**Kick-off: 20 L spraying quadcopter**

Contractors who spray crops for hire want a battery quadcopter drone that one person can take to the field, fill and fly. They run their own fleets and repair them between jobs, so a struck arm, leg or motor must come off with hand tools and leave the rest in service. We plan 300 machines a year.

**Flight**
- Carries 20 L (20 kg) of liquid; 27.2 kg dry with battery.
- Hovers fully loaded for 0.13 h on 7 kW.
- Full thrust at least 1.7 times the loaded weight.
- Survives a 3 g landing with a full tank.

**Spraying**
- 5 L/min in total over a swath of 4 to 6 m, with drop size set independently of flow.
- Clear filling opening of at least 70 mm.

**Size**
- At most 2.6 m in length and width over the turning rotors.
- For transport at most 1.3 m wide, 1.1 m long and 1.0 m high, made ready by one person without tools. It is tied down by straps drawn to 500 N.

**Battery**
The contractors keep their present packs: 14 cells, 51.8 V, 22 Ah, 7.2 kg. A pack is 212 x 88 mm below a 238 mm wide head, and drops in from above. A 20 mm wide rib on each side guides it, 229 mm over both ribs. It must not go in the wrong way round.

**Environment**
Rain, dust, crop chemicals and washing down after each day. Neither water nor spray may reach the electronics.

**Maker**
Our shop machines metal, bends sheet and tube, and moulds plastics. It lays up no fibre composites, and its injection mouldings come out with voids where they are thicker than about 5 mm.

The designer's answer:

**What the rotors must lift**

The brief allows 27.2 + 20 = 47.2 kg. With metal arms and frame I expect about 32 kg dry, so I size everything for 52 kg and report the excess below. Each rotor then carries 52 x 9.81 / 4 = 128 N in hover, and 217 N at 1.7 times the weight.

The rotors are 994 mm across, 0.776 m2 each. Ideal hover power is 128 N x 8.2 m/s = 1.05 kW per rotor. With 60% overall efficiency, four draw 7.0 kW. The pack holds 51.8 x 22 = 1.14 kWh, and 80% of that lasts 0.13 h.

A 900 mm rotor would draw 7.7 kW and last only 0.12 h. With the same gap between tips, the footprint would admit rotors of nearly 1.18 m, but torque grows with diameter. Hover would take 7.0 N m and full thrust 11.8, more than the motor's peak.

**Direct-drive motors**

A 104 x 18 mm stator at 100 rpm/V gives 0.0955 N m/A: 7.2 N m at 75 A and about 11.4 at 120 A. Hover takes about 5.9 N m and 1.7 times the weight about 10. No gearbox is needed.

The bell turns on a hollow 12 mm shaft in two 6001 bearings. The upper is pressed in, and the lower is bonded over a wave washer that takes out the play. A moat in the turned base keeps much of the stator's heat from the bearing seat.

**Folding blades in two shots**

The blades must fold to meet the transport width. Each turns on a 10 mm steel sleeve, seated in hub and top plate so that its pull stays off the screw. The neck has 280 mm2 for 4.2 kN at 3600 rpm, a mean of 15 MPa.

That neck is 11.3 mm thick, which our moulding can't fill soundly in one shot. I mould a 4.4 mm core in glass-filled nylon and then a skin over it, about 3.5 mm above and below. Past the core's end, 270 mm from the pivot, the skin alone is still 6 mm thick, so the core must run on to about 325 mm. Two rotors need the mirrored hand.

**Arms that pass one another**

The hinge faces lie 475 mm apart along the body, and each arm is 595 mm from hinge to rotor. On upright pins the folded arms would collide. I lean the front pins 24 degrees and the rear ones 9 degrees: the front arms fold back and up, the rear ones forward and down. The rotor ends of the tubes finish about 800 and 480 mm above the ground. Arms folding straight down would need more than 595 mm below a hinge that is 570 mm up.

The tube is 50 x 1 mm 6061. At 246 N, the most I expect of a rotor, bending at the socket's mouth is 246 x 517 mm = 127 N m, or 69 MPa on 1849 mm3. Carbon would save about 0.1 kg per arm, but we can't make it.

Because the front pins lean, thrust tries to fold those arms: 246 x 0.595 x sin 24 = 60 N m, or 0.67 kN at the latch 89 mm from the pin. An over-centre lever with a roller holds 1.5 kN of preload against it. A spring plunger locks each lever as it shuts, and a coil spring throws an unlocked lever open, so that it shows.

**A frame round the tank and battery**

Two rails stand 254 mm apart inside. The pack measures 229 mm over its ribs, and a 12 mm guide floor on each side leaves 1 mm of play in all. The tank's lower part is 248 mm wide and drops between the same rails.

Each rail is an extruded 30 x 70 mm box of three cells. A closed box is several hundred times stiffer in twist than a channel of the same walls, which matters when the rotors command yaw. The middle cell carries cables, and sleeves in the outer cells keep the M6 through screws from crushing the walls.

A full tank's 20 kg acts 50 mm ahead of the middle and the 7.2 kg battery 156 mm behind it, so they nearly balance.

**Tank and spray**

The HDPE tank is rotomoulded with a 3 mm wall. Trunk, shoulder and sump hold about 11, 9 and 4 L, before the crown. Its screws go into blind inserts, so no fixing pierces the wall. As their spacing strays in moulding, the screws float in wide sleeves or holes.

A pressure nozzle ties drop size to flow. I use a spinning disc under each rear rotor, 1332 mm apart, whose speed sets the drops. At 4 L/min and 14,000 rpm a 68 mm disc takes 0.067 kg/s x 1466 rad/s x (0.034 m)2 = 0.113 N m; its motor is rated 0.12. Each side has a pump rated 4 L/min at 1 bar, for the 2.5 it needs. The pumps hang low, just ahead of the sump, so the tank floods them.

**Legs**

Two bent loops of 25 x 1.2 mm tube are joined by crossbars. At 3 g the machine presses with 1530 N. If the two front feet take it all, each leg's knee, 95 mm ahead of its foot, sees 765 N x 95 mm = 73 N m, or 143 MPa on 510 mm3. The rear legs bulge 85 mm behind their feet: 765 N x 85 mm = 65 N m, or 127 MPa. 6061-T6 yields at about 240.

**How 300 a year are made**

Rails, cross members, clamps and controller lids are sawn from extrusions and drilled in jigs. Nodes and hinge parts are milled, since they need reamed, aligned bores. Pins and motor parts are turned. Brackets are laser cut, and bent where needed. The covers are moulded in ASA, with 2 mm walls and sides that lean for draft. Stators, magnet rings, atomizer motors, bearings, controllers, pumps, valves, the flight controller and fasteners are bought.

**Power, leads and hoses**

Hover takes 7000 / 51.8 = 135 A, through a 500 A blade socket to two 48 mm2 copper busbars. Every controller has its own 8 AWG pair, 34 A in hover. The leads run through rails, nodes and hinges, and lie coiled in the tubes: folding draws out 92 mm of the 110 they can give. Delivery hoses run inside the rear arms.

**Building and repairing it**

Rails, cross members and guides go together first, then nodes, hinge bases and landing gear. Each arm is built on the bench, complete but for its propeller, and pinned on. Power deck, tank, pumps, nose and propellers follow, and the battery last. To change an arm, one opens the controller's lid, frees the supply leads, the signal plug and the antenna lead or spray hose, opens the latch and draws the hinge pin. The tank lifts out once its suction hoses, the level switch's lead, its four rail screws and the pump bracket are off.

**Check against the brief**

- 20 L: met, about 24 L below the crown.
- 27.2 kg dry: missed. The parts add up to about 31 kg, and about 32 with cables and hoses. Carbon arms would save only 0.4 kg of the 4.8 too many, so I ask: will 32 kg do, plus what the stronger blade roots add?
- 0.13 h on 7 kW: not shown. The sum just reaches it at 52 kg, but rests on an assumed 60% efficiency and has no reserve for what the stronger blade roots add; to be worked out with them, and tested.
- Thrust 1.7: an estimated 4 x 246 N gives 1.9; to be tested. That point uses the motor's whole 11.4 N m, and about 390 A of the pack, whose limit I must ask for.
- 3 g landing: the tube holds in front and rear legs by calculation; the rivet nuts above the leg sockets need a drop test.
- 5 L/min: within the pumps' and discs' ratings; hose losses to be tested. Separate drop size: met, by disc speed. Swath: to be tested.
- Filling opening: met, 80 mm.
- Footprint: met, 2.33 x 2.23 m.
- Transport size: met, about 1.15 x 0.91 x 0.91 m, without tools.
- Taken to the field by one person: not shown. Without its pack the machine still weighs about 25 kg, the usual most for one lifter, and it is bulky. A ramp or trolley has to be worked out.
- 500 N straps: met by calculation, and to be tested. With the strap on the middle of its flat top, a 5 mm hook would see 500 x 34 mm / 92 mm3 = 185 MPa beside its eye, against about 190; a strap further out would bend it. So the hook is 8 mm thick: even a strap at the flat's outer edge, 46 mm from that section, gives 500 x 46 / (92 x (8/5)2) = 98 MPa. Its bends have an inside radius of 8 mm, once the thickness, where this alloy and temper usually want at least 1.5 times. So the bends must open to 12 mm, and the first hooks be checked for cracks there before any is strapped down.
- Battery: met for size. The guides' heads catch a reversed pack 2.5 mm deep, but only by middle ribs that the brief doesn't mention; if the present packs lack them, the guides need another key.
- Rain, chemicals and washing: gaskets, grommets and a vent membrane close the bays; to be tested. The battery's contacts lie outside them, behind an open 3 mm gap, so the socket needs a lip seal. The motors are open, so I order their windings sealed in epoxy and their bearings with rubber seals.
- Repair: met for arms, legs and motors, which bolt, clamp or pin on. A tube is bonded to its socket, and the two legs of a side are one bent loop, so each of these pairs is changed together.
- 300 a year: suits these processes.

In flight the blade has the least margin. I estimate 92 MPa at the edge of its eye at 3600 rpm, against about 110 for moist nylon, so it needs a spin test before flight. A thrown blade can kill, and propellers are usually proved at twice their pull: eye and pivot must grow to hold that, which adds mass. The hinge needs a proof load. On each side the front arm must fold before the rear one. With both front arms folded first and the tank empty, the machine would stand on a slope of about 5 degrees at most, against the usual 10, and could tip onto whoever folds it. So one side is folded at a time, front arm and then rear arm, and opened in the reverse order. A front arm of 2.8 kg goes 790 mm aft, which moves the centre of gravity by 2.8 x 790 / 32 = 69 mm. With one folded instead of two, the rear feet stand 49 + 69 = 118 mm behind it. It lies about 560 mm up, so the machine holds on about 12 degrees. Only the manual and a label on the nose, which isn't in the model yet, are to give this order; nothing enforces it. So before release the rear feet must move 50 mm aft, to stand 560 x tan 10 = 99 mm behind the centre of gravity with both front arms folded. Height is held by barometer and satellite positioning, without radar.

The model that follows doesn't have the stronger blade roots yet. Next come:

1. Blade root: size it, then spin it. No release before that.
2. Hover time: work it out with the added mass. The release waits for this and for the answer on dry weight.
3. Longer blade cores, wider hook bends, the socket's lip seal, the nose label and the rear feet further aft: draw them, also before release.

design.py (build123d, millimetres) builds the pieces and their assembly, and ends with product, the parts list, where each made piece names the folder of its shop programs. Part 1 of 4:

FILE: design.py
"""Agricultural spraying quadcopter, 20 L. The nose points to -y and port is +x."""
import functools
import math
from collections import namedtuple

from build123d import *


# A hole: its mouth, direction, diameter and depth; kind is through, blind, flat, sunk, ream, tap or tap through.
Drilling = namedtuple("Drilling", "at along d depth kind", defaults=["through"])
UP, DOWN, PLUS_X, MINUS_X, PLUS_Y, MINUS_Y = (0, 0, 1), (0, 0, -1), (1, 0, 0), (-1, 0, 0), (0, 1, 0), (0, -1, 0)
BOTH = (1, -1)
PITCH = {3: 0.5, 4: 0.7, 5: 0.8, 6: 1, 8: 1.25, 10: 1.5, 12: 1.5}
CLEAR = {3: 3.4, 4: 4.5, 5: 5.5, 6: 6.6, 8: 9}
LEAD_IN, DOWEL_D, DOWEL_L, RIVET_NUT_D, RIVET_NUT_L = 0.7, 4, 12, 7, 11


def sin(degrees):
    return math.sin(math.radians(degrees))


def cos(degrees):
    return math.cos(math.radians(degrees))


def tan(degrees):
    return math.tan(math.radians(degrees))


def ring(radius, count, start=0):
    return [(radius * cos(start + 360 * k / count), radius * sin(start + 360 * k / count)) for k in range(count)]


# ---- Layout
MOTOR_X, MOTOR_Y, ARM_Z = 666, 620, 570
ARM_ANGLE, ARM_LENGTH = 40, 595  # from the cross axis; hinge face to rotor axis
HINGE_ROLL, FOLD, LEVER_SWING, BLADE_SWING = {-1: 24, 1: 9}, 130, 60, 99  # front arms fold back and up, rear arms forward and down
CORNERS = {"front left": (1, -1), "front right": (-1, -1), "rear left": (1, 1), "rear right": (-1, 1)}
STOW_SPLAY = {-1: 10, 1: 30}  # folded blades point this far outboard of their arm, front and rear
PROP_ANGLE = {"front left": 56, "front right": -55, "rear left": -58, "rear right": 54}

# ---- Frame
RAIL_X, RAIL_W, RAIL_H, RAIL_WALL, RAIL_ENDS, RAIL_CHAMFER = 157, 30, 70, 2.2, (-294, 284), 0.4
RAIL_SKIN, DUCT_HALF = 1.7, 20  # a closed box against twist: a yaw command moves each motor 0.06 mm/N; its middle cell is the cable duct
CRUSH_D, CRUSH_BORE, CRUSH_HOLE = 8, 6.2, 8.1
RAIL_TOP, RAIL_BOTTOM = ARM_Z + RAIL_H / 2, ARM_Z - RAIL_H / 2
CROSS_Y, CROSS_HALF, CROSS_H, CROSS_W, CROSS_BULB, CROSS_WEB = (-265, 275), RAIL_X - RAIL_W, 62, 10, 10, 2
CROSS_TOP, CROSS_BOLT_Z = ARM_Z + CROSS_H / 2, (CROSS_H - CROSS_BULB) / 2
CROSS_TAPS, CROSS_WAYS = (-90, -30, 30, 90), (-90, -45, 0, 45, 90)
SOCKET_BOLTS = [(x * 18, z * CROSS_BOLT_Z) for x in BOTH for z in BOTH]
FLANGE_BOLT_X, TANK_BOLT_X = 138, 139
# The tank's screws float in wide sleeves, under wide washers, as the distance of its inserts strays by 2.5
TANK_SLEEVE_D, TANK_SLEEVE_BORE, TANK_SLEEVE_HOLE, TANK_WASHER_T = 10, 8, 10.1, 2
BASE_T, BASE_W, BASE_H, BASE_BOLT_R, HARNESS_BORE, HARNESS_FLARE = 16, 68, 62, 27, 40, 1.4
NODE_W, NODE_H, NODE_WALL, NODE_SKIN = 68, 64, 8, 2.5
NODE_REACH = (MOTOR_X - RAIL_X) / cos(ARM_ANGLE) - ARM_LENGTH - BASE_T
NODE_Y = MOTOR_Y - (MOTOR_X - RAIL_X) * tan(ARM_ANGLE)
NODE_BOLTS = [(y, z * CROSS_BOLT_Z) for y in (-20, 28) for z in BOTH]  # along the rail, away from the middle
NODE_DOWELS, NODE_WINDOW, NODE_WINDOW_DEPTH = [(-8, -CROSS_BOLT_Z), (16, CROSS_BOLT_Z)], (-22, 35, 19), 11
BASE_DOWELS = ring(BASE_BOLT_R, 2, 90)
DOWEL_SEAT, DIAMOND_SHANK, DIAMOND_D, DIAMOND_LAND = NODE_WALL - 1, 4.02, 3.95, 0.8  # the second pin of each pair is a diamond, which lets their distance stray by 0.1
DIAMOND_COLLAR, DIAMOND_COLLAR_T = 6, 1  # the mating face traps its collar in a counterbore
WAY_D, DUCT_MOUTH_Y, HOSE_WAY_D, HOSE_WAY_X, HOSE_WAY_Y = 24, 236, 14, 146, (-70, 97)

# ---- Hinge: x runs out along the arm from the parting face, z along the pins
PIN_Y, PIN_D, EAR_R, EAR_GAP = 45, 10, 11, 40.2
KNUCKLE_R, KNUCKLE_H, BLOCK_L, BUSH_D, BUSH_L = 10.5, 38, 37, 12, 12
SOCKET_W, SOCKET_L, SLEEVE_D, SOCKET_FLOOR, SOCKET_SCREW_X = 58, 78, 54, 5, 30
LEVER_PIN, LEVER_PIN_D, LEVER_EAR_R, LEVER_EAR_H, LEVER_H, FORK_GAP = (8, -44), 8, 10, 44, 29, 19
ROLLER_AT, ROLLER_D, ROLLER_WAIST, ROLLER_COVE, LUG_H, LUG_X, HANDLE_H = (47, -39.5), 15, 14, 22, 14, (18, 30), 15
# The seat screw's axis meets the lever's pin. Shut, the roller lies 6.6 degrees past the crown of its dome, behind a hump of 0.12, so load holds the lever on its heel
SEAT_Y, SEAT_DOME, SEAT_HEAD, SEAT_L = LEVER_PIN[1], 20, 5.4, 16
SEAT_TIP = ROLLER_AT[0] + SEAT_DOME - math.sqrt((SEAT_DOME + ROLLER_WAIST / 2) ** 2 - (ROLLER_AT[1] - SEAT_Y) ** 2)
CATCH_AT, CATCH_HOLE, CATCH_STROKE, STOW_PIN_AT, HORN_H, HORN_L = (22.5, -44), 5.4, 6, (-4, 63), 53, 22
STOW_RAMP_X, STOW_RAMP = 10.5, 5.5
# The spring throws an unlocked lever open against two dowels, so that it shows, and stays clear of the folded arms
SPRING_WIRE, SPRING_R, SPRING_COILS, SPRING_PITCH, SPRING_LEGS, SPRING_ANGLE, SPRING_SHORT = 1.2, 5.4, 10, 1.75, (13.5, 40), 26.7, 252.2
SPRING_HALF, LEVER_STOP = (SPRING_COILS - SPRING_SHORT / 360) * SPRING_PITCH / 2, (-2.2, -38.3)

# ---- Arm end: x runs out along the arm from the rotor axis, z up from the tube's axis
TUBE_D, TUBE_WALL, TUBE_END = 50, 1, 42
TUBE_SEAT = TUBE_D + 0.2  # 50 mm tube with its bond line
SADDLE_TOP, CAP_BOTTOM, CLAMP_GAP, CLAMP_FLANGE, CLAMP_BOLT_Y, CLAMP_HALF = 31, -33, 1, 6, 32.5, 38
MOUNT_L, MOUNT_BOLT_X, BAND_X, BAND_L = 64, 24, -134, 38
BAND_TAPS, UNDER_TAP_X = [(11, 14), (-11, -14)], 20
ESC_L, ESC_W, ESC_H, ESC_FLOOR, ESC_LID, GLAND_Y, GLAND_Z = 96, 60, 32, 2, 1.6, (-16, 0, 16), 10
ESC_WALL, ESC_WAY_X, ESC_SHIELD, ESC_TONGUE, ESC_UNIT_T = 2, -34, 42, 82, 10
PHASE_TERMINAL_X, POWER_TERMINAL, ESC_SOCKETS = 38, (-6, 4.5, 20), {"signal": (-12, 18), "auxiliary": (10, -18)}
ESC_LANES = {"power": (-1, POWER_TERMINAL[1], 5), "signal": (-5, 0, 4), "auxiliary": (4.5, 0, 4)}  # x, y and diameter of the cables in the case's grommet
ESC_SCREWS = [(x * (ESC_L / 2 - 4), y * (ESC_W / 2 - 4)) for x in BOTH for y in BOTH]
PLUG_L, PLUG_SCREW_Z, PLUG_LEAD_Z = 20, -14, -3

# ---- Lift motor and propeller, heights from the tube's axis
MOTOR_D, MOTOR_BOLT_R, SHAFT_D, BEARING_D, BEARING_W, BEARING_Z = 116, 22, 12, 28, 8, (40, 57)
BEARING_PRESS, BEARING_BOND, BEARING_SPRING_H = 0.02, 0.03, 1.5  # bearings with rubber seals and C3 play; 40 K in their seat take 0.014 off the press fit
STATOR_BORE, STATOR_D, STATOR_Z, STATOR_H = 60, 104, 48, 18
RING_Z, RING_BORE, BELL_Z, BELL_TOP, BELL_VENTS = 45, 111, 74, 85, 18
HUB_T, HUB_W, HUB_EAR, HUB_BLOCK, PIVOT_R, PILOT_D = 9.5, 28, 21, 42, 38, 16
HUB_SCREWS = [(x * 14, y * 8.5) for x in BOTH for y in BOTH]
WASHER_T, WAVE_GAP, ROOT_T, ROOT_R, TOP_PLATE_T = 2, 1.2, 12, 15, 4
PIVOT_D, PIVOT_SEAT, EYE_D = 10, 1.5, 12
WAVE_T = 0.5  # the wave washer lies under the blade, whose lift bears on the top plate
BLADE_Z = BELL_TOP + HUB_T + WAVE_GAP + WASHER_T + ROOT_T / 2
TOP_PLATE_Z = BLADE_Z + ROOT_T / 2 + WASHER_T
# Blade stations: distance from the pivot, leading edge, trailing edge, thickness, pitch angle, share of the neck's full section
BLADE_ROWS = [(1, 14.5, -14.5, 11.3, 0, 1), (24, 14.5, -14.5, 11.3, 2, 0.95), (48, 16, -20, 11, 8, 0.6), (75, 20, -36, 10, 16, 0.2), (105, 24, -49, 9, 19, 0),
              (135, 25.5, -47.5, 8.4, 18.5, 0), (170, 26, -43, 7.9, 16.5, 0), (210, 25, -39, 7.2, 14.5, 0), (250, 23.5, -34.5, 6.5, 13, 0), (295, 22, -29.5, 5.6, 12, 0),
              (340, 19.5, -25, 4.7, 11, 0), (385, 16, -20, 3.7, 10, 0), (430, 11, -15, 2.6, 9, 0), (459, 3, -10, 2, 9, 0)]
# Along the chord: the spline's parameter, place, thickness of the aerofoil and of the neck. The aerofoil's mass lies forward, against flutter.
BLADE_FORM = [(0, 0, 0, 0), (0.12, 0.08, 0.72, 0.68), (0.29, 0.25, 1, 0.96), (0.5, 0.5, 0.66, 1), (0.71, 0.75, 0.24, 0.96), (0.88, 0.92, 0.06, 0.68), (1, 1, 0, 0)]

# ---- Atomizer, heights from the tube's axis
ROD_D, ROD_WALL, ROD_TOP, ROD_BOTTOM = 22, 1.5, -45, -189
ROD_SCREWS = [(-70, 46, PLUS_Y), (-182, 44, PLUS_X)]  # in mount and housing: height, the collar's diameter, the screws' axis
HOUSING_TOP, SPINNER_SEAT, SHROUD_TOP, SHROUD_UNDER, DISC_FACE, DISC_BOTTOM = -172, -221, -232, -236, -246, -254
SPINNER_D, SPINNER_L, SPINDLE_D, SPIGOT_D, SPIGOT_FLAT = 32, 28, 8, 5, 2
SHROUD_SCREWS, SPINNER_SCREWS, HOUSING_D, NECK_R, FEED_Z, JET_R = ring(18.5, 3, 90), ring(9.5, 2), 42, 22.5, -227, 10.5
ELBOW_RISE, BARB_SEAT = 7, 7

# ---- Landing gear: the loop's corners as (y, distance up its leaning plane)
GEAR_X, GEAR_LEAN, GEAR_Y, GEAR_D, GEAR_WALL, GEAR_BEND = 236, 9, -15, 25, 1.2, 85
LEG_TOP = [(250, 528), (250, 456)]
# Front and rear half. The rear leg rakes further, so that the machine stands firm while only one front arm is folded.
GEAR_HALF = {-1: [*LEG_TOP, (302, 152), (257, -82), (57, 138)], 1: [*LEG_TOP, (384, -114), (60, 138)]}
CROSSBAR_D, CROSSBAR_WALL, CROSSBAR_UP, CROSSBAR_GAP = 20, 1, {-1: 230, 1: 279}, 14.5
TEE_BOLTS, TEE_FLANGE, FOOT_BOLT, FOOT_LUG = [(-15, 27), (23, 24)], 4.5, 27, 12
LEG_SOCKET_L, LEG_SOCKET_R, LEG_FLANGE, LEG_BOLT_Y, PINCH_X, PINCH_Z, PINCH_HALF = 74, 15, 6, 23, -23, (-64, -46), 7
SLIT_W, SLIT_SAW, SLIT_END = 2, 63, (-39, -45)

# ---- Shells. A facet is a point (x, y, z), the bearing of its normal from +x and the normal's rise; it is mirrored in x.
WALL, TANK_WALL, TANK_SEAT, TANK_ROUND, TANK_BLEND = 2, 3, RAIL_TOP + 2, 12, 3
SHELL_ROUND, SHELL_BLEND = 7, WALL / 2  # the covers' edges; their inside corners, and the roots of ribs and bosses
TANK_SIDE, TANK_FRONT, SUMP_Z = 116, -202, 338
TANK_LUMPS = [
    [(166, 0, 0, 0, 0), (166, 0, 704, 0, 52), (0, 95, 0, 90, 0), (0, 95, 715, 90, 45), (0, -160, 0, -90, 0), (166, -84, 0, -45, 0), (0, 0, 744, 0, 90), (0, -100, 744, -90, 77), (0, 0, TANK_SEAT, 0, -90)],
    [(157, 0, 0, 0, 0), (166, 0, 704, 0, 52), (0, 0, 0, 90, 0), (0, -208, 0, -90, 0), (157, -178, 0, -45, 0), (0, 0, 744, 0, 90), (0, -100, 744, -90, 77), (0, 0, TANK_SEAT, 0, -90)],
    [(TANK_SIDE, 0, 0, 0, 0), (0, 80, 0, 90, 0), (0, -190, 0, -90, 0), (TANK_SIDE, -150, 0, -45, 0), (0, 0, 660, 0, 90), (0, 0, 398, 0, -90)],
    [(124, 0, 0, 0, 0), (0, 93, 0, 90, 0), (0, 36, 0, -90, 0), (TANK_SIDE, 44, 0, -45, 0), (0, 0, 650, 0, 90), (0, 0, 372, 0, -90)],
    [(122, 0, 0, 0, 0), (0, 90, 0, 90, 0), (0, -193, 0, -90, 0), (122, -150, 0, -45, 0), (0, 0, 430, 0, 90), (0, 0, SUMP_Z, 0, -90), (122, 0, 394, 0, -56), (0, 90, 372, 90, -69), (0, -193, 352, -90, -79)],
]
TANK_RIB = [(64, 0, 0, 0, 0), (58, -190, 0, -45, 0), (5, 0, 0, 180, 0), (0, -100, 0, 90, 0), (0, TANK_FRONT, 0, -90, 0), (0, 0, 640, 0, 90), (0, 0, 344, 0, -90)]
TANK_EAR = [(154, 0, 0, 0, 0), (121, 0, 0, 180, 0), (0, 176, 0, 90, 0), (0, 60, 0, -90, 0), (0, 0, 627, 0, 90), (0, 0, TANK_SEAT + 2, 0, -90)]
TANK_MOUND = [(140, 0, 745, 0, 40), (52, 0, 745, 180, 50), (0, 70, 745, 90, 50), (0, -92, 745, -90, 0), (146, 0, 728, 0, 22), (0, 79, 728, 90, 18), (0, 0, 757, 0, 90), (0, 0, 690, 0, -90)]
FILLER_AT, FILLER_TILT, FILLER_D, FILLER_CAP, FILLER_BLEND = (124, -78, 786), 20, 112, (126, 22), 6
VENT_AT, OUTLET_AT, NECK_D, SMALL_CAP, CAP_HOLE = (-64, -44, 776), (0, -44, SUMP_Z - 32), 56, (70, 32), 12.5
TANK_BOLT_Y, NECK_PITCH, NECK_L, MOUTH = (-140, 70), 3, 20, {FILLER_D: 86, NECK_D: 41}
BRACKET_BOLTS, BRACKET_TOP, BRACKET_HALF, BRACKET_REACH, SHEET_T = [(x * 32, z) for x in BOTH for z in (364, 386)], 398, 66, -274, 3
BRACKET_HOLE_D, BRACKET_WASHER_T = 6.6, 1  # wide holes under washers take up the 1.35 by which the tank's inserts stray
PUMP_Y, PUMP_Z, PUMP_BOLT_X, PUMP_PORT_X, PUMP_OUTLET = -246, 347, (41, 59), 14, 30
# Spray hub, flow meter and valves hang on a plate under the port rail, as (y, z, turn); the level switch stands in the sump
SIDE_UNITS = {"Spray hub": (-68, 478, 0), "Flow meter": (16, 478, 0), "Spray valve": (-52, 403, 90)}
SIDE_UNIT_BOLT, SIDE_UNIT_DEPTH, SIDE_BARB, SPRAY_PLATE_T, LEVEL_AT = 33, 18, 12, 2, (0, -100, SUMP_Z)
SPRAY_PLATE_BOLTS = [(y, ARM_Z - CROSS_BOLT_Z) for y in (-50, 40)]

NOSE_FLANK, NOSE_CHEEK, NOSE_FRONT, NOSE_BULKHEAD, NOSE_FLOOR, TRAY_TOP = (172, -285), (141, -398), -443, -295, 524, RAIL_TOP - 1
NOSE_LUMPS = [
    [(*NOSE_FLANK, RAIL_TOP, -15, 3), (*NOSE_CHEEK, RAIL_TOP, -55, 3), (0, NOSE_FRONT, RAIL_TOP, -90, 3), (182, 0, RAIL_TOP, 0, 3), (0, -214, RAIL_TOP, 90, 1.5), (0, 0, 644, 0, 90), (0, -325, 644, -90, 78), (0, 0, 570, 0, -90)],
    [(146, -312, 644, -16, 30), (0, -312, 655, -90, 76), (0, -309, 644, 90, 8), (0, -414, 626, -90, 30),  # the fairings that run forward from the antennas
     (NOSE_FLANK[0] - 5, NOSE_FLANK[1], RAIL_TOP, -15, 3), (NOSE_CHEEK[0] - 8, NOSE_CHEEK[1], RAIL_TOP, -55, 3), (0, 0, 590, 0, -90)],
    [(106, -253, 698, -11, 24), (0, NOSE_FRONT + 1, RAIL_TOP, -90, 4), (NOSE_CHEEK[0] - 2, NOSE_CHEEK[1], RAIL_TOP, -55, 4), (0, -246, 698, 90, 12), (0, -253, 699, -90, 81), (0, -440, 648, -90, 64), (0, 0, 575, 0, -90)],
]
TRAY_LEAN, TRAY_FLANGE = 16, 115
TRAY_LUMP = [(*NOSE_FLANK, TRAY_TOP, -15, -TRAY_LEAN), (*NOSE_CHEEK, TRAY_TOP, -55, -TRAY_LEAN), (0, NOSE_FRONT, TRAY_TOP, -90, -TRAY_LEAN), (0, NOSE_BULKHEAD, TRAY_TOP, 90, -1.5), (0, 0, NOSE_FLOOR, 0, -90), (0, 0, 640, 0, 90)]
NOSE_SCREWS = [(side * x, y) for side in BOTH for x, y in ((124, -314), (108, -376))]
WINDOW_Z, WINDOW_W, WINDOW_H, ANTENNA_AT, GROMMET_X = 565, 104, 34, (146, -280, 644), 90
GROMMET_LANES = [(4.5, 0, 4), (0, 4.5, 4), (-4.5, 0, 5), (0, -4.5, 2), (0, 0, 2)]  # x, z and diameter of each cable
BAY_VENT_X, BAY_VENT_D, BAY_VENT_T = 30, 32, 0.3  # the barometer breathes through a membrane on the tray's back wall
BOSS_TOP, BOARD_Y, BOARD_SIZE = NOSE_FLOOR + 11, -336, (92, 64, 1.6)
BOARD_HOLES, CAMERA_SCREWS = [(x * 41, y * 27) for x in BOTH for y in BOTH], [(x * 30, -386) for x in BOTH]
HUB_PLUGS = {"supply": (-31, 25), "spray": (29, 25), "front right": (-19, 25), "rear right": (-8, 25), "rear left": (3, 25), "front left": (14, 25),
             "flight": (-19, -26), "reserve": (3, -26), "camera": (14, -26), "receiver": (28, -26)}
REAR_LUMPS = [
    [(RAIL_X, 0, RAIL_TOP, 0, 3), (155, 0, 638, 0, 52), (0, 203, RAIL_TOP, -90, 3), (0, 326, RAIL_TOP, 90, 1.5), (0, 0, 662, 0, 90), (0, 0, 570, 0, -90)],
    [(120, 0, 668, 0, 25), (0, 258, 668, -90, 50), (0, 323, RAIL_TOP, 90, 4), (0, 0, 669, 0, 90), (0, 0, 632, 0, -90)],
]
REAR_SCREWS = [(side * 100, y) for side in BOTH for y in (216, 304)]

# ---- Battery and power
BATTERY_HALF, BATTERY_Y, BATTERY_BOTTOM, PLUNGER_Z, PLUNGER_STROKE, PLUNGER_L = 108, (112, 200), 350, 581, 9, 41
GUIDE_Y, GUIDE_L, GUIDE_T, GUIDE_FLOOR, GUIDE_SLOT, GUIDE_FLARE = 129, 150, 18.5, 12, 20.5, (5, 12)
CONTACT_X, CONTACT_Z = range(-21, 22, 6), (543, 571)
DECK_T, DECK_WAY, FOAM_T, FOAM_SQUEEZED = 3, (104, 242), 1.5, 1
DECK_TOP = RAIL_TOP + DECK_T
REAR_RIM, POWER_LANES = DECK_TOP + FOAM_SQUEEZED, ring(6, 5)
BUSBAR_Y, BUSBAR_X, BUSBAR_W, BUSBAR_T, COMB_H = (228, 256), (-73, 54), 16, 3, 10
TERMINAL_X, FEED_TERMINAL_X, LUG_SPLAY, LUG_T = {-1: 22, 1: 46}, -66, 35, 2  # a stud for each front and each rear arm, and one for the fuses
FUSE_AT = (CROSS_TAPS[0], CROSS_Y[1])


# ---- Tools of the trade
def outline(points):
    """A face through corners (x, y) or (x, y, radius)."""
    with BuildSketch(mode=Mode.PRIVATE) as sketch:
        area = sum(a[0] * b[1] - a[1] * b[0] for a, b in zip(points, [*points[1:], points[0]]))
        Polygon(*[p[:2] for p in (points if area > 0 else points[::-1])], align=None)
        for x, y, radius in (p for p in points if len(p) > 2):
            fillet(sketch.vertices().sort_by_distance((x, y, 0))[0], radius)
    return sketch.sketch


def prism(points, start, end, plane=Plane.XY, mode=Mode.ADD):
    """An outline on a plane, extruded from start to end along the plane's normal."""
    extrude(plane.offset(start) * outline(points), end - start, dir=plane.z_dir, mode=mode)


def oblong(x0, x1, y0, y1, *radius):
    return [(x0, y0, *radius), (x1, y0, *radius), (x1, y1, *radius), (x0, y1, *radius)]


def block(x0, x1, y0, y1, z0, z1, mode=Mode.ADD):
    with Locations(((x0 + x1) / 2, (y0 + y1) / 2, (z0 + z1) / 2)):
        Box(abs(x1 - x0), abs(y1 - y0), abs(z1 - z0), mode=mode)


def facing(at, along):
    """The place at a point whose z points along a direction."""
    return Plane(origin=at, z_dir=along).location


def rod(at, along, d, length, end_d=None, mode=Mode.ADD):
    with Locations(facing(at, along)):
        if end_d is None:
            Cylinder(d / 2, length, align=(Align.CENTER, Align.CENTER, Align.MIN), mode=mode)
        else:
            Cone(d / 2, end_d / 2, length, align=(Align.CENTER, Align.CENTER, Align.MIN), mode=mode)


def lead_in(at, along, d, size=LEAD_IN):
    """Chamfers the mouth of a bore."""
    rod(at, along, d + 2 * size, size, d, Mode.SUBTRACT)


def drill(holes):
    """Cuts drillings; a blind thread is drilled three pitches deeper."""
    cutters = []
    for at, along, d, depth, kind in holes:
        rows = [(0, 0), (d, 0), (d, depth), (0, depth)]
        if kind == "tap":
            core, deep = d - PITCH[d], depth + 3 * PITCH[d]
            rows[-1:] = [(core, depth), (core, deep), (0, deep + 0.3 * core)]
        if kind == "blind":
            rows[-1] = (0, depth + 0.3 * d)
        if kind == "sunk":
            rows[1:2] = [(d + 2 * LEAD_IN, 0), (d, LEAD_IN)]
        cutters.append(facing(at, along) * Solid.revolve(Face(Wire.make_polygon([(size / 2, 0, z) for size, z in rows])), 360, Axis.Z))
    if cutters:
        add(cutters, mode=Mode.SUBTRACT)


def turned(outside, inside=(), mode=Mode.ADD, place=Location()):
    """A body of revolution about z from (diameter, z) rows, both lists from the bottom up."""
    inside = inside or [(0, outside[0][1]), (0, outside[-1][1])]
    section = Plane.XZ * outline([(d / 2, z) for d, z in [*outside, *inside[::-1]]])
    revolve(place * section, Axis.Z.located(place), mode=mode)


def lump(facets, radius, inset=0, mirrored=True):
    """A convex body with rounded edges between facets; with inset, the room inside a wall of that thickness."""
    core = Solid.make_box(2000, 2000, 2000, Plane((-1000, -1000, -500)))
    for x, y, z, bearing, rise in facets:
        normal = Vector(cos(bearing) * cos(rise), sin(bearing) * cos(rise), sin(rise))
        for side in BOTH if mirrored and abs(normal.X) > 1e-6 else (1,):
            way = Vector(side * normal.X, normal.Y, normal.Z)
            core = core.split(Plane(Vector(side * x, y, z) - way * radius, z_dir=way), Keep.BOTTOM)
    return core.offset_3d([], radius - inset, kind=Kind.ARC)


# ---- Places
def arm_place(corner):
    """On the tube's axis under the rotor, x outward."""
    side, end = CORNERS[corner]
    return Plane((side * MOTOR_X, end * MOTOR_Y, ARM_Z), (side * cos(ARM_ANGLE), end * sin(ARM_ANGLE), 0), UP).location


def hinge_place(corner):
    """On the hinge's parting face, y toward the fold pin."""
    side, end = CORNERS[corner]
    return arm_place(corner) * Pos(-ARM_LENGTH, 0, 0) * Rot(side * HINGE_ROLL[end] + (180 if side == end else 0), 0, 0)


def rotor_place(corner):
    return Pos(arm_place(corner).position) * Rot(0, 0, PROP_ANGLE[corner])


def node_place(corner):
    side, end = CORNERS[corner]
    return Pos(side * RAIL_X, end * NODE_Y, ARM_Z)


def gear_place(side):
    """The loop lies in the yz plane of this place, y aft."""
    return Pos(side * GEAR_X, GEAR_Y, 0) * Rot(0, -side * GEAR_LEAN, 0)


def leg_place(side, end):
    """Where a leg's axis meets the rail's underside, x outward."""
    return Pos(side * (GEAR_X - RAIL_BOTTOM * tan(GEAR_LEAN)), GEAR_Y + end * LEG_TOP[0][0], RAIL_BOTTOM) * Rot(0, 0, 90 - 90 * side)


def tee_place(side, end):
    """On the leg's axis: x up the leg, y toward the crossbar."""
    leg = GEAR_HALF[end][1:3]
    top, knee = ((gear_place(side) * Pos(0, end * y, up)).position for y, up in leg)
    at = knee + (top - knee) * ((CROSSBAR_UP[end] - leg[1][1]) / (leg[0][1] - leg[1][1]))
    return Plane(at, top - knee, (top - knee).cross(Vector(-side, 0, 0))).location


FILLER = Pos(FILLER_AT) * Rot(0, FILLER_TILT, 0)
NECKS = [Pos(VENT_AT), Pos(OUTLET_AT) * Rot(180, 0, 0)]
LEAN, FLIP = Rot(0, -GEAR_LEAN, 0), Rot(180, 0, 0)


# ---- Tank
# The inserts sit in moulded pockets, and the wall is closed behind them
INSERT_D, INSERT_L, INSERT_FLANGE = 9, 10.5, 2
TANK_INSERTS = [*[facing((side * TANK_BOLT_X, y, TANK_SEAT), DOWN) for side in BOTH for y in TANK_BOLT_Y], *[facing((x, TANK_FRONT, z), MINUS_Y) for x, z in BRACKET_BOLTS]]
TANK_HOLES = [Drilling(LEVEL_AT, UP, 10, 5),
              *[Drilling(tuple(Plane(place).offset(-NECK_L).origin), tuple(-Plane(place).z_dir), MOUTH[d], 4) for place, d in zip((FILLER, *NECKS), (FILLER_D, NECK_D, NECK_D))]]


def edges_at(body, middles):
    edges = [(edge, edge @ 0.5) for edge in body.edges()]
    return [edge for edge, own in edges if any((own - middle).length < 0.001 for middle in middles)]


def blended(body, others, radius):
    """Bodies joined one after another, each seam rounded."""
    for other in others:
        joined = body.fuse(other).solid()
        seam = [edge @ 0.5 for edge in new_edges(body, other, combined=joined)]
        body = joined.fillet(radius, edges_at(joined, seam))
    return body


def tank_neck(place, d, depth, inset):
    section = Plane.XZ * outline([(0, -depth), (d / 2 - inset, -depth), (d / 2 - inset, -NECK_L - inset, max(4 - inset, 2)), (0, -NECK_L - inset)])
    return Solid.revolve((place * section).face(), 360, Axis.Z.located(place))


@functools.cache
def tank_body(inset=0):
    """The tank's outside or, inset by its wall, the room in it."""
    shoulder, brow, trunk, pillars, sump = (lump(facets, TANK_ROUND, inset) for facets in TANK_LUMPS)
    mound, rib, ear = (lump(facets, radius, inset, mirrored=False) for facets, radius in ((TANK_MOUND, TANK_ROUND), (TANK_RIB, TANK_ROUND), (TANK_EAR, 7)))
    vent, outlet = (tank_neck(place, NECK_D, 45, inset) for place in NECKS)
    blend = TANK_BLEND + inset
    lower = blended(trunk, [sump, pillars, rib, rib.mirror(Plane.YZ), outlet], blend)
    upper = blended(shoulder.fuse(brow, mound).solid(), [ear, ear.mirror(Plane.YZ), vent], blend)
    upper = blended(upper, [tank_neck(FILLER, FILLER_D, 90, inset)], FILLER_BLEND + inset)
    boss = INSERT_D / 2 + inset
    seat = Plane.XZ * outline([(0, 1), (boss + 1.7 * inset, 1), (boss, -1.4 * inset), (boss, -INSERT_L - inset, 2 + inset), (0, -INSERT_L - inset)])
    return blended(lower, [upper], blend).cut(*[place * Solid.revolve(seat.face(), 360, Axis.Z) for place in TANK_INSERTS]).solid()


def make_tank():
    with BuildPart() as part:
        add(tank_body())
        add(tank_body(TANK_WALL), mode=Mode.SUBTRACT)
        drill(TANK_HOLES)
    return part.part


CAP_TOP, CAP_THREAD, CAP_RUN_OUT, SEAL_T, SEAL_SQUEEZED, SEAL_LAND = 3.5, 17, 5, 2, 1.6, 1
THREAD_DEPTH, FITTING_Z = 1.08 * NECK_PITCH, CAP_TOP + 2 * SEAL_SQUEEZED
BEAD, SEAL_GROOVE, SEAL_GROOVE_Z, SEAL_GROOVE_W, SEAL_RIM = 0.8, 1, 0.3, 2.2, 1.6  # the seal's groove and its rim are so much under the neck's diameter


def neck_rows(d):
    """A threaded neck with a pilot for the cap and a narrow sealing bead, spin-welded into the tank's mouth"""
    spigot, bore, lip = MOUTH[d] - 0.2, MOUTH[d] - 6, d - 9
    outer, inner = ([(lip + way * 5, -BEAD), (lip + way * 3 * BEAD, -BEAD), (lip + way * BEAD, 0)] for way in BOTH)
    return ([(spigot - 1, -NECK_L - 3), (spigot, -NECK_L - 2.5), (spigot, -NECK_L), (d - 4, -NECK_L), (d, 2 - NECK_L), (d, -5), (d - 4, -5), *outer],
            [(bore, -NECK_L - 3), (bore, 3 - NECK_L), (d - 14, 3 - NECK_L), *inner])


def make_filler_neck():
    return round_part(*neck_rows(FILLER_D))


def make_small_neck():
    return round_part(*neck_rows(NECK_D))


def cap_bore(neck, rim):
    """As moulded: a skirt that clears the tank's spout, the thread's core, and a raised land for the seal."""
    return [(neck + 1.3, rim), (neck + 1, -CAP_THREAD), (neck - THREAD_DEPTH + 0.35, -CAP_THREAD), (neck - THREAD_DEPTH, 0), (neck - 17, 0), (neck - 19, SEAL_LAND)]


def screw_cap(neck, size, ribs, hole, threaded):
    """Origin inside the crown; the skirt carries the neck's thread and ribs for the fingers."""
    d, height = size
    rim = CAP_TOP - height
    with BuildPart() as part:
        turned([(neck + 6, rim), (neck + 5, CAP_TOP - 1.5), (neck + 2, CAP_TOP)], [*cap_bore(neck, rim), (hole, SEAL_LAND), (hole, CAP_TOP)])
        if threaded:
            rod((0, 0, rim), UP, neck, -rim - CAP_RUN_OUT, mode=Mode.SUBTRACT)
            rod((0, 0, -SEAL_GROOVE_Z), DOWN, neck - SEAL_GROOVE, SEAL_GROOVE_W, mode=Mode.SUBTRACT)  # keeps the seal in the cap
        with BuildSketch(Plane.XY.offset(rim)):
            with PolarLocations((d + neck + 2) / 4, ribs):
                Rectangle((d - neck - 2) / 2, 4.5)
        extrude(amount=height - 2, taper=1.5)
    return part.part


def make_filler_cap(threaded=True):
    return screw_cap(FILLER_D, FILLER_CAP, 24, 0, threaded)


def make_small_cap(threaded=True):
    return screw_cap(NECK_D, SMALL_CAP, 12, CAP_HOLE, threaded)


def washer(bore, d, thickness):
    with BuildPart() as part:
        turned([(d, 0), (d, thickness)], [(bore, 0), (bore, thickness)])
    return part.part


def make_filler_seal():
    return washer(FILLER_D - 16, FILLER_D - SEAL_RIM, SEAL_T)


def make_small_seal():
    return washer(NECK_D - 16, NECK_D - SEAL_RIM, SEAL_T)


def make_fitting_seal():
    return washer(12.2, 22, SEAL_T)


def make_tank_pad():  # spreads the tank's weight along the rail
    with BuildPart() as part:
        prism(oblong(-11, 11, -160, 84, 3), 0, TANK_SEAT - RAIL_TOP)
        drill([Drilling((0, y, 0), UP, 17, TANK_SEAT - RAIL_TOP) for y in TANK_BOLT_Y])
    return part.part


# ---- Nose and rear housing
def hood(lumps, inset, rim=RAIL_TOP):
    """What stands of these lumps above the rails; the wall runs evenly round each valley."""
    first, *others = (lump(facets, SHELL_ROUND, inset) for facets in lumps)
    body = blended(first, others, SHELL_BLEND + inset)
    with BuildPart() as part:
        add(body)
        split(bisect_by=Plane.XY.offset(rim))
    return part.part


def hollow(room, rim, ribs):
    """What ribs and bosses leave of the room in a hood. Their roots are rounded, but not the ends of the bosses' bores."""
    spaces = room.cut(*ribs).solids()
    roots = [edge @ 0.5 for edge in new_edges(room, *ribs, combined=Compound(spaces)) if (edge @ 0.5).Z > rim + WALL]
    return [space.fillet(SHELL_BLEND, edges_at(space, roots)) if space.volume > room.volume / 10 else space for space in spaces]


def insert_bosses(points, bottom, room, d=4, seat=4):
    """Cored bosses that reach up through a hood's roof, each with the seat of a threaded insert"""
    bosses = []
    for x, y in points:
        roof = max(hit.Z for hit, _ in room.find_intersection_points(Axis((x, y, 0), UP))) - bottom
        cored = roof - 0.5
        bosses.append(Pos(x, y, bottom) * round_part([(d + 3.6, 0), (d + 3.6 + 0.022 * (roof + 9), roof + 9)], [(d, 0), (d, seat), (d - 0.02 * cored, cored), (0, cored), (0, roof + 9)]))
    return bosses


def bulkhead():
    """The rib that closes the avionics bay"""
    section = outline([(NOSE_BULKHEAD + y, RAIL_TOP + z) for y, z in ((-0.4, 0), (-1.8, 0), (-2.8, 100), (0.6, 100))])
    return Solid.extrude((Plane.YZ.offset(-200) * section).face(), (400, 0, 0))


ANTENNA_HOLES = [Drilling((side * ANTENNA_AT[0], *ANTENNA_AT[1:]), DOWN, 8.4, WALL) for side in BOTH]


def nose_inside():
    """The cover's hollows, and the feet of its bosses, which stand proud of the rim."""
    room = hood(NOSE_LUMPS, WALL)
    bosses = insert_bosses(NOSE_SCREWS, TRAY_TOP, room)
    return hollow(room, RAIL_TOP, [bulkhead(), *bosses]), [boss.split(Plane.XY.offset(RAIL_TOP), Keep.BOTTOM) for boss in bosses]


def make_nose_cover():
    skin, (spaces, feet) = hood(NOSE_LUMPS, 0), nose_inside()
    with BuildPart() as part:
        add(skin)
        add(spaces, mode=Mode.SUBTRACT)
        add(feet)
        drill(ANTENNA_HOLES)
    return part.part


def tray_body(inset=0):
    return lump(TRAY_LUMP, SHELL_ROUND, inset).split(Plane.XY.offset(TRAY_TOP), Keep.BOTTOM)


WINDOW = Plane((0, NOSE_FRONT + (TRAY_TOP - WINDOW_Z) * tan(TRAY_LEAN), WINDOW_Z), PLUS_X, (0, -cos(TRAY_LEAN), -sin(TRAY_LEAN)))
WINDOW_SEAT, WINDOW_FLANGE = WINDOW.location * Pos(0, -1, -WALL) * FLIP, (WINDOW_W + 11, WINDOW_H + 13)
*GROMMETS, BAY_VENT = [Plane((x, NOSE_BULKHEAD - (TRAY_TOP - ARM_Z) * tan(1.5), ARM_Z), PLUS_X, (0, cos(1.5), -sin(1.5))) for x in (GROMMET_X, -GROMMET_X, BAY_VENT_X)]
TRAY_HOLES = [Drilling(tuple(plane.origin), tuple(-plane.z_dir), 22, 4) for plane in (*GROMMETS, BAY_VENT)]


def window_bar(play, behind, before):
    """The window's outline, drawn along y between two planes that lean like the wall."""
    with BuildPart() as part:
        with BuildSketch(Plane(WINDOW.origin, PLUS_X, MINUS_Y)):
            SlotOverall(WINDOW_W - play, WINDOW_H - play)
        extrude(amount=120, both=True)
        split(bisect_by=WINDOW.offset(behind))
        split(bisect_by=WINDOW.offset(before), keep=Keep.BOTTOM)
    return part.part


def tray_roots(part):
    """Where flange, ribs and back wall meet, short of the cross member's corner, and the feet of wells and bosses."""
    under_flange = part.edges().filter_by_position(Axis.X, 1 - TRAY_FLANGE, TRAY_FLANGE - 1)
    back = [edge for edge in under_flange if any(math.dist((end.Y, end.Z), (NOSE_BULKHEAD, CROSS_TOP)) < SHELL_BLEND for end in edge.vertices())]
    floor = part.faces().filter_by(Plane.XY).filter_by_position(Axis.Z, NOSE_FLOOR + 1, NOSE_FLOOR + WALL + 1).sort_by(SortBy.AREA)[-1]
    return [*back, *floor.inner_wires().edges()]


def make_nose_tray(holes=TRAY_HOLES, window=True):
    with BuildPart() as part:
        add(tray_body())
        prism(oblong(-TRAY_FLANGE, TRAY_FLANGE, NOSE_BULKHEAD - 2, CROSS_Y[0] + 8), CROSS_TOP, TRAY_TOP)  # flange on the front cross member
        for x in (-60, 0, 60):  # ribs that prop the nose against the cross member
            with BuildSketch(Plane.XY.offset(CROSS_TOP)) as root:
                with Locations((x, CROSS_Y[0] - CROSS_W / 2 - 0.1)):
                    Rectangle(2.6, 26.5, align=(Align.CENTER, Align.MAX))
            with BuildSketch(Plane.XY.offset(CROSS_TOP - CROSS_H + 2)) as tip:
                with Locations((x, CROSS_Y[0] - CROSS_W / 2 - 0.7)):
                    Rectangle(1.4, 27.5, align=(Align.CENTER, Align.MAX))
            loft([root.sketch.face(), tip.sketch.face()])
        add(tray_body(WALL), mode=Mode.SUBTRACT)
        for x, y in NOSE_SCREWS:  # wells for the cover's screws
            turned([(14.5, NOSE_FLOOR + 1), (11.5, TRAY_TOP)], place=Pos(x, y))
            turned([(10, NOSE_FLOOR), (7, TRAY_TOP - WALL), (3.4, TRAY_TOP - WALL), (3.4, TRAY_TOP)], mode=Mode.SUBTRACT, place=Pos(x, y))
        for x, y in [*[(x, y + BOARD_Y) for x, y in BOARD_HOLES], *CAMERA_SCREWS]:
            rod((x, y, BOSS_TOP), DOWN, 6.2, 9.5, 6.6)
            rod((x, y, BOSS_TOP), DOWN, 2.3, 9, mode=Mode.SUBTRACT)
        fillet(tray_roots(part), SHELL_BLEND)
        drill([Drilling((x, CROSS_Y[0], CROSS_TOP), UP, CLEAR[4], TRAY_TOP - CROSS_TOP) for x in CROSS_TAPS])
        if window:
            add(window_bar(0, -WALL - 1, 5), mode=Mode.SUBTRACT)
        drill(holes)
    return part.part


def make_nose_gasket():  # foam, 1.5 squeezed to 1
    rims = [Pos(0, 0, -TRAY_TOP) * tray_body(inset).faces().sort_by(Axis.Z)[-1] for inset in (0, 4)]
    with BuildPart() as part:
        extrude(rims[0], 1.5, dir=UP)
        extrude(rims[1], 1.5, dir=UP, mode=Mode.SUBTRACT)
    return part.part


def make_window_gasket():  # foam, 3 squeezed to 2
    with BuildPart() as part:
        with BuildSketch():
            SlotOverall(*WINDOW_FLANGE)
            SlotOverall(WINDOW_W + 1, WINDOW_H + 3, mode=Mode.SUBTRACT)
        extrude(amount=3)
    return part.part


def rear_inside():
    """The housing's hollows, and the feet of its bosses."""
    room = hood(REAR_LUMPS, WALL, REAR_RIM)
    bosses = insert_bosses(REAR_SCREWS, DECK_TOP, room, 6, 6)
    return hollow(room, REAR_RIM, bosses), [boss.split(Plane.XY.offset(REAR_RIM), Keep.BOTTOM) for boss in bosses]


def make_rear_housing():
    skin, (spaces, feet) = hood(REAR_LUMPS, 0, REAR_RIM), rear_inside()
    with BuildPart() as part:
        add(skin)
        add(spaces, mode=Mode.SUBTRACT)
        add(feet)
    return part.part


def deck_outline(inset=0):
    """The rear housing's footprint."""
    front, back = (facet[1] for facet in REAR_LUMPS[0][2:4])
    return oblong(inset - RAIL_X, RAIL_X - inset, front + inset, back - inset, SHELL_ROUND - inset)


def make_rear_gasket():
    with BuildPart() as part:
        prism(deck_outline(), 0, FOAM_T)
        prism(deck_outline(4.5), 0, FOAM_T, mode=Mode.SUBTRACT)
    return part.part


# ---- Blades
BLADE_EDGE, CORE_EYE_R, CORE_EYE_T, CORE_HUB_R, CORE_PIPS = 1, 11.5, 4.8, 8, [(150, 4), (240, 7)]
# The core's stations: distance from the pivot, leading edge, trailing edge, thickness, pitch angle, height over the chord
CORE_ROWS = [(3, 10.5, -10.5, 4.4, 0, 0), (24, 10.5, -10.5, 4.4, 0, 0), (75, 16.5, -16, 4.4, 16, 1.2), (105, 19.5, -15, 4, 19, 1.2), (270, 16, 0, 1.8, 12.5, 0.9)]


def blade_point(row, across, lift):
    """A point of a station: across runs along the chord toward the leading edge, lift straight up."""
    x, *_, pitch, _ = row
    return Vector(x, across * cos(pitch), across * sin(pitch) + lift)


def blade_section(row):
    _, lead, trail, thick, pitch, full = row
    camber, faces = min(pitch / 60, 0.2), []
    for way in BOTH:
        height = (thick - BLADE_EDGE) * (0.5 + way * camber)
        faces.append([blade_point(row, lead + (trail - lead) * t, way * (BLADE_EDGE / 2 + height * (foil + full * (neck - foil)))) for _, t, foil, neck in BLADE_FORM])
    upper, lower = faces
    curves = [Edge.make_spline(points, parameters=[form[0] for form in BLADE_FORM]) for points in faces]
    return Wire([curves[0], Edge.make_line(upper[-1], lower[-1]), curves[1], Edge.make_line(lower[0], upper[0])])


def core_section(row):
    _, lead, trail, thick, _, lift = row
    half = [(lead, BLADE_EDGE), (lead - 3, thick), (trail + 4, thick), (trail, BLADE_EDGE)]
    return Wire.make_polygon([blade_point(row, across, lift + way * t / 2) for way in BOTH for across, t in half[::way]])


def blade_vane():
    return Solid.make_loft([blade_section(row) for row in BLADE_ROWS])


@functools.cache
def whole_blade():
    """Origin on the pivot. The neck runs out of the bushed eye without a step: 280 mm2 for 4.2 kN of pull at 3600 rpm."""
    with BuildPart() as part:
        with BuildSketch():
            Circle(ROOT_R)
        extrude(amount=ROOT_T / 2, both=True, taper=1.5)
        add(blade_vane())
    return part.part


def core_spar():
    with BuildPart() as part:
        half = [(2 * CORE_EYE_R - 0.2, CORE_EYE_T / 2), (2 * CORE_HUB_R, CORE_EYE_T / 2), (2 * CORE_HUB_R - 0.2, ROOT_T / 2)]
        turned([*[(d, -z) for d, z in half[::-1]], (2 * CORE_EYE_R, 0), *half], place=Rot(0, 0, 180))
        add(Solid.make_loft([core_section(row) for row in CORE_ROWS], ruled=True))
        split(bisect_by=Plane.YZ.offset(0.5 - CORE_EYE_R))  # a flat for the gate
    return part.part


def core_pips():
    """In the second mould the core stands on its hub and on these; the thicker skin above fills first and holds it down."""
    return [Pos(x, y, 3) * round_part([(3, -7), (3.6, 0)]) for x, y in CORE_PIPS]


def make_blade_core_ccw():  # the solid blade is moulded in two shots, so that neither is thick enough for voids
    spar, pips = core_spar(), [pip & whole_blade() for pip in core_pips()]
    with BuildPart() as part:
        add([spar, *pips])
        Cylinder(EYE_D / 2, ROOT_T, mode=Mode.SUBTRACT)
    return part.part


def make_blade_ccw():
    whole, core = whole_blade(), core_spar().fuse(*core_pips())
    with BuildPart() as part:
        add(whole)
        add(core, mode=Mode.SUBTRACT)
    return part.part


def make_blade_core_cw():
    return make_blade_core_ccw().mirror(Plane.XZ)


def make_blade_cw():  # the mirrored hand that two of the rotors need
    return make_blade_ccw().mirror(Plane.XZ)


# ---- Landing gear
GEAR_CORNERS = [*[(0, -y, up) for y, up in GEAR_HALF[-1]], *[(0, y, up) for y, up in GEAR_HALF[1][::-1]]]


@functools.cache
def gear_path():
    with BuildLine() as line:
        FilletPolyline(*GEAR_CORNERS, radius=GEAR_BEND)
    return line.wire()


def foot_centre(end):
    """Middle of the lowest bend at that end of a loop."""
    return gear_path().edges().filter_by(GeomType.CIRCLE).sort_by(Axis.Z)[:2].sort_by(Axis.Y)[(end + 1) // 2].arc_center


def make_gear_loop():
    path = gear_path()
    with BuildPart() as part:
        with BuildSketch(Plane(GEAR_CORNERS[0], z_dir=DOWN)):
            Circle(GEAR_D / 2)
            Circle(GEAR_D / 2 - GEAR_WALL, mode=Mode.SUBTRACT)
        sweep(path=path)
    return part.part


def crossbar_half(end):
    return tee_place(1, end).position.X - CROSSBAR_GAP


def crossbar(end):
    with BuildPart() as part:
        with BuildSketch(Plane.YZ):
            Circle(CROSSBAR_D / 2)
            Circle(CROSSBAR_D / 2 - CROSSBAR_WALL, mode=Mode.SUBTRACT)
        extrude(amount=crossbar_half(end), both=True)
    return part.part


def make_front_crossbar():
    return crossbar(-1)


def make_rear_crossbar():
    return crossbar(1)


SPLIT = 0.4  # each half of a tee or foot stands this far off the tube's middle
TEE_BRANCH = sum(((Rot(tee_place(1, end).orientation).inverse() * Pos(-1, 0, 0)).position for end in BOTH), Vector()).normalized()  # one tee suits both legs


def tee_half(hand):
    branch = Vector(hand * TEE_BRANCH.X, TEE_BRANCH.Y, 0)
    with BuildPart() as part:
        turned([(32, -33), (32, 33)], [(0, -34), (0, 34)], place=facing((0, 0, 0), PLUS_X))
        turned([(27, 0), (27, 48)], [(0, 0), (0, 49)], place=facing((0, 0, 0), branch))
        extrude(outline([(hand * x, *rest) for x, *rest in ((-28, 0), (30, 0), (30, 30, 6), (6, 44), (-22, 34, 6))]), TEE_FLANGE, dir=UP, taper=2)
        split(bisect_by=Plane.XY.offset(SPLIT))
        rod((-40, 0, 0), PLUS_X, GEAR_D, 80, mode=Mode.SUBTRACT)
        rod((0, 0, 0), branch, CROSSBAR_D, 60, mode=Mode.SUBTRACT)
        drill([Drilling((hand * x, y, 0), UP, CLEAR[4], 6) for x, y in TEE_BOLTS])
    return part.part


def make_tee_half_a():
    return tee_half(1)


def make_tee_half_b():
    return tee_half(-1)

def make_foot_half():
    """Origin on the tube's axis at its lowest, y toward the middle of the bend."""
    sole = (foot_centre(-1).Z - GEAR_BEND) * cos(GEAR_LEAN)
    bend = Axis((0, GEAR_BEND, 0), UP)
    with BuildPart() as part:
        with BuildSketch(Plane.YZ, mode=Mode.PRIVATE) as pad:
            Circle(sole)
        revolve((Plane.YZ * pad.sketch_local).rotate(bend, -19), bend, 38)
        prism([(-24, 6), (24, 6), (13, 44, 9), (-13, 44, 9)], 0, FOOT_LUG)
        split(bisect_by=Plane.XY.offset(SPLIT))
        with Locations((0, GEAR_BEND, 0)):
            Torus(GEAR_BEND, GEAR_D / 2, mode=Mode.SUBTRACT)
        drill([Drilling((0, FOOT_BOLT, 0), UP, CLEAR[5], FOOT_LUG)])
    return part.part


LEG_FLANGE_HOLES = [Drilling((FLANGE_BOLT_X - leg_place(1, 1).position.X, way * LEG_BOLT_Y, 0), DOWN, CLEAR[5], LEG_FLANGE) for way in BOTH]
PINCH_POINTS = [(LEAN * Pos(PINCH_X, 0, z)).position for z in PINCH_Z]
PINCH_HOLES = [Drilling((p.X, PINCH_HALF, p.Z), MINUS_Y, CLEAR[5], 2 * PINCH_HALF) for p in PINCH_POINTS]
LEG_SEAT, LEG_BORE, LEG_AXIS = RAIL_BOTTOM / cos(GEAR_LEAN) - LEG_TOP[0][1], GEAR_D + 0.1, Plane(LEAN).z_dir
LEG_RELIEF = Drilling(tuple(LEG_AXIS * -LEG_SEAT), tuple(LEG_AXIS), 21, 5, "blind")  # the socket's roof keeps water out of the leg


def make_leg_socket(holes=(*LEG_FLANGE_HOLES, *PINCH_HOLES, LEG_RELIEF), slit=True):
    leaning, r, back, half = Plane(LEAN), LEG_SOCKET_R, PINCH_X - 7, LEG_BOLT_Y + 6
    with BuildPart() as part:
        prism([(back, -PINCH_HALF), (-r, -PINCH_HALF), (-r, -r), (r, -r), (r, r), (-r, r), (-r, PINCH_HALF), (back, PINCH_HALF)], -LEG_SOCKET_L, 10, leaning)
        across = Plane(LEAN * Plane.XZ.location)
        prism([(back, 10), (back, -12), (-r, -12, 7), (-r, -30), (0, -30), (0, 10)], -r, r, across)
        add((leaning * Pos((back + r) / 2, 0, 0) * Box(r - back, 2 * half, 40, mode=Mode.PRIVATE)).split(Plane.XY.offset(-LEG_FLANGE)))
        split(bisect_by=Plane.XY, keep=Keep.BOTTOM)
        with BuildSketch(leaning.offset(-LEG_SOCKET_L)):
            Rectangle(r, 2 * r, align=(Align.MIN, Align.CENTER))
            Circle(r, mode=Mode.SUBTRACT)
        extrude(amount=LEG_SOCKET_L - LEG_SEAT, mode=Mode.SUBTRACT)
        turned([(LEG_BORE + 2 * LEAD_IN, -LEG_SOCKET_L), (LEG_BORE, LEAD_IN - LEG_SOCKET_L), (LEG_BORE, -LEG_SEAT)], mode=Mode.SUBTRACT, place=LEAN)
        if slit:
            with BuildSketch(across):
                with Locations((SLIT_END[0], SLIT_END[1] - 30)):
                    SlotCenterToCenter(60, SLIT_SAW, rotation=90)
            extrude(amount=SLIT_W / 2, both=True, mode=Mode.SUBTRACT)
        drill(holes)
    return part.part


def make_battery_fender():
    """Flat; x outward and y up from the top of the leg socket."""
    with BuildPart() as part:
        prism([(-11.5, -40, 2), (-54, -40, 8), (-60, -80, 20), (-52, -150, 6), (6, -146, 3)], 0, SHEET_T)
        prism([(-14, -81, 5), (-44, -79, 7), (-37, -122, 10), (-6, -127, 4)], 0, SHEET_T, mode=Mode.SUBTRACT)
        drill([Drilling((p.X, p.Z, 0), UP, CLEAR[5], SHEET_T) for p in PINCH_POINTS])
    return part.part


# ---- Frame
HOOK_Y, HOOK_W, HOOK_TIP_W, HOOK_T, HOOK_BOLTS = -118, 58, 42, 8, [(y * 15, ARM_Z + z * CROSS_BOLT_Z) for y in BOTH for z in BOTH]
HOOK_START, HOOK_RUN = 536, [(66, -30), (81, -52), (22, -68), (17, 0)]  # straight length, then the bend after it


def rivet_nut_holes(side):
    """For the stow hook and the spray plate outside, and the leg sockets underneath."""
    flank = [*[(HOOK_Y + y, z) for y, z in HOOK_BOLTS], *SPRAY_PLATE_BOLTS * (side > 0)]
    return [*[Drilling((side * RAIL_X, y, z), (-side, 0, 0), RIVET_NUT_D, RAIL_WALL, "sunk") for y, z in flank],
            *[Drilling((side * FLANGE_BOLT_X, leg_place(1, end).position.Y + way * LEG_BOLT_Y, RAIL_BOTTOM), UP, RIVET_NUT_D, RAIL_WALL, "sunk") for end in BOTH for way in BOTH]]


RAIL_BOLTS = [*[(y, way * CROSS_BOLT_Z) for y in CROSS_Y for way in BOTH], *[(end * (NODE_Y + y), z) for end in BOTH for y, z in NODE_BOLTS]]


def sleeve_holes(side):
    """Across the rail from each screw's head, then down through it under the tank."""
    return [*[Drilling((side * (RAIL_X if y in CROSS_Y else CROSS_HALF), y, ARM_Z + z), (-side if y in CROSS_Y else side, 0, 0), CRUSH_HOLE, RAIL_WALL) for y, z in RAIL_BOLTS],
            *[Drilling((side * TANK_BOLT_X, y, RAIL_TOP), DOWN, TANK_SLEEVE_HOLE, RAIL_H / 2 + DUCT_HALF + RAIL_SKIN) for y in TANK_BOLT_Y]]


def rail_holes(side):
    cell = RAIL_H / 2 - DUCT_HALF
    flank = [*[(y, z, CLEAR[6], RAIL_W) for y, z in RAIL_BOLTS],
             *[(end * (NODE_Y + y), z, DOWEL_D, RAIL_WALL, "ream") for end in BOTH for y, z in NODE_DOWELS],
             *[(end * NODE_Y, 0, WAY_D, RAIL_SKIN) for end in BOTH],
             *[(GUIDE_Y, way * CROSS_BOLT_Z, CLEAR[5], RAIL_W) for way in BOTH],
             *[(GUIDE_Y, PLUNGER_Z - ARM_Z, 12.5, RAIL_W)] * (side > 0)]
    return [*[Drilling((side * RAIL_X, y, ARM_Z + z), (-side, 0, 0), *hole) for y, z, *hole in flank], *rivet_nut_holes(side), *sleeve_holes(side),
            *[Drilling((side * CROSS_HALF, end * DUCT_MOUTH_Y, ARM_Z), (side, 0, 0), WAY_D, RAIL_SKIN) for end in BOTH],
            *[Drilling((side * HOSE_WAY_X, y, RAIL_BOTTOM), UP, HOSE_WAY_D, cell) for y in HOSE_WAY_Y],
            *[Drilling((side * TANK_BOLT_X, y, RAIL_BOTTOM), UP, TANK_SLEEVE_BORE, RAIL_WALL) for y in TANK_BOLT_Y]]


def rail_section(side):
    """Through screws cross the low cells above and below the duct."""
    rib = DUCT_HALF + RAIL_SKIN
    whole, *cells = (outline(oblong(side * (CROSS_HALF + wall), side * (RAIL_X - wall), low, high)) for wall, low, high in (
        (0, RAIL_BOTTOM, RAIL_TOP), (RAIL_WALL, RAIL_BOTTOM + RAIL_WALL, ARM_Z - rib), (RAIL_SKIN, ARM_Z - DUCT_HALF, ARM_Z + DUCT_HALF), (RAIL_WALL, ARM_Z + rib, RAIL_TOP - RAIL_SKIN)))
    return whole - cells


def rail(side):
    section = rail_section(side)
    with BuildPart() as part:
        extrude(Plane.XZ.offset(-RAIL_ENDS[0]) * section, RAIL_ENDS[1] - RAIL_ENDS[0], dir=PLUS_Y)
        chamfer(part.faces().filter_by(Axis.Y).edges(), RAIL_CHAMFER)
        drill(rail_holes(side))
    return part.part


def make_left_rail():
    return rail(1)


def make_right_rail():
    return rail(-1)


def make_rail_sleeve():
    return turned_piece("rail sleeve")


def make_tank_sleeve():
    return washer(TANK_SLEEVE_BORE, TANK_SLEEVE_D, RAIL_H - RAIL_WALL)


CROSS_HOLES = [*[Drilling((side * CROSS_HALF, 0, way * CROSS_BOLT_Z), (-side, 0, 0), 6, 13, "tap") for side in BOTH for way in BOTH],
               *[Drilling((x, 0, CROSS_H / 2), DOWN, 4, 7.2, "tap") for x in CROSS_TAPS],
               *[Drilling((x, CROSS_W / 2, z), MINUS_Y, CLEAR[4], CROSS_W) for x, z in SOCKET_BOLTS],
               *[Drilling((x, CROSS_WEB / 2, 0), MINUS_Y, WAY_D if abs(x) == GROMMET_X else 32, CROSS_WEB) for x in CROSS_WAYS]]


def cross_section():
    neck = CROSS_H / 2 - CROSS_BULB
    half = [(CROSS_W / 2, -CROSS_H / 2), (CROSS_W / 2, -neck), (CROSS_WEB / 2, -neck, 2), (CROSS_WEB / 2, neck, 2), (CROSS_W / 2, neck), (CROSS_W / 2, CROSS_H / 2)]
    return outline([*half, *[(-x, -y, *r) for x, y, *r in half]])


def profile_piece(section, length, holes):
    """A length of extrusion along x."""
    with BuildPart() as part:
        extrude(Plane.YZ * section, length / 2, both=True)
        drill(holes)
    return part.part


def make_cross_member():
    return profile_piece(cross_section(), 2 * CROSS_HALF, CROSS_HOLES)


GUIDE_HOLES = [*[Drilling((way * CROSS_BOLT_Z, 0, 0), UP, 5, GUIDE_FLOOR, "tap through") for way in BOTH], Drilling((PLUNGER_Z - ARM_Z, 0, 0), UP, 12, GUIDE_FLOOR, "tap through")]
GUIDE_RELIEF = 7


def make_battery_guide(holes=GUIDE_HOLES):
    """x up from the rail's middle, z inward from its face. The wide head stops the middle rib of a pack that is the wrong way round."""
    top, slot, (flare, mouth) = CROSS_H / 2, GUIDE_SLOT / 2, GUIDE_FLARE
    flank, groove = [(top, 24, 1), (top - 15, 24, 4), (top - 30, 15, 8), (top - GUIDE_L, 15, 2)], [(top, slot + flare), (top - mouth, slot), (top - GUIDE_L, slot)]
    with BuildPart() as part:
        for half, start, mode in ((flank, 0, Mode.ADD), (groove, GUIDE_FLOOR, Mode.SUBTRACT)):
            prism([*half, *[(x, -y, *r) for x, y, *r in half[::-1]]], start, GUIDE_T, mode=mode)
        block(top - GUIDE_L, -RAIL_H / 2 - 2, -20, 20, 0, GUIDE_RELIEF, Mode.SUBTRACT)
        drill(holes)
    return part.part
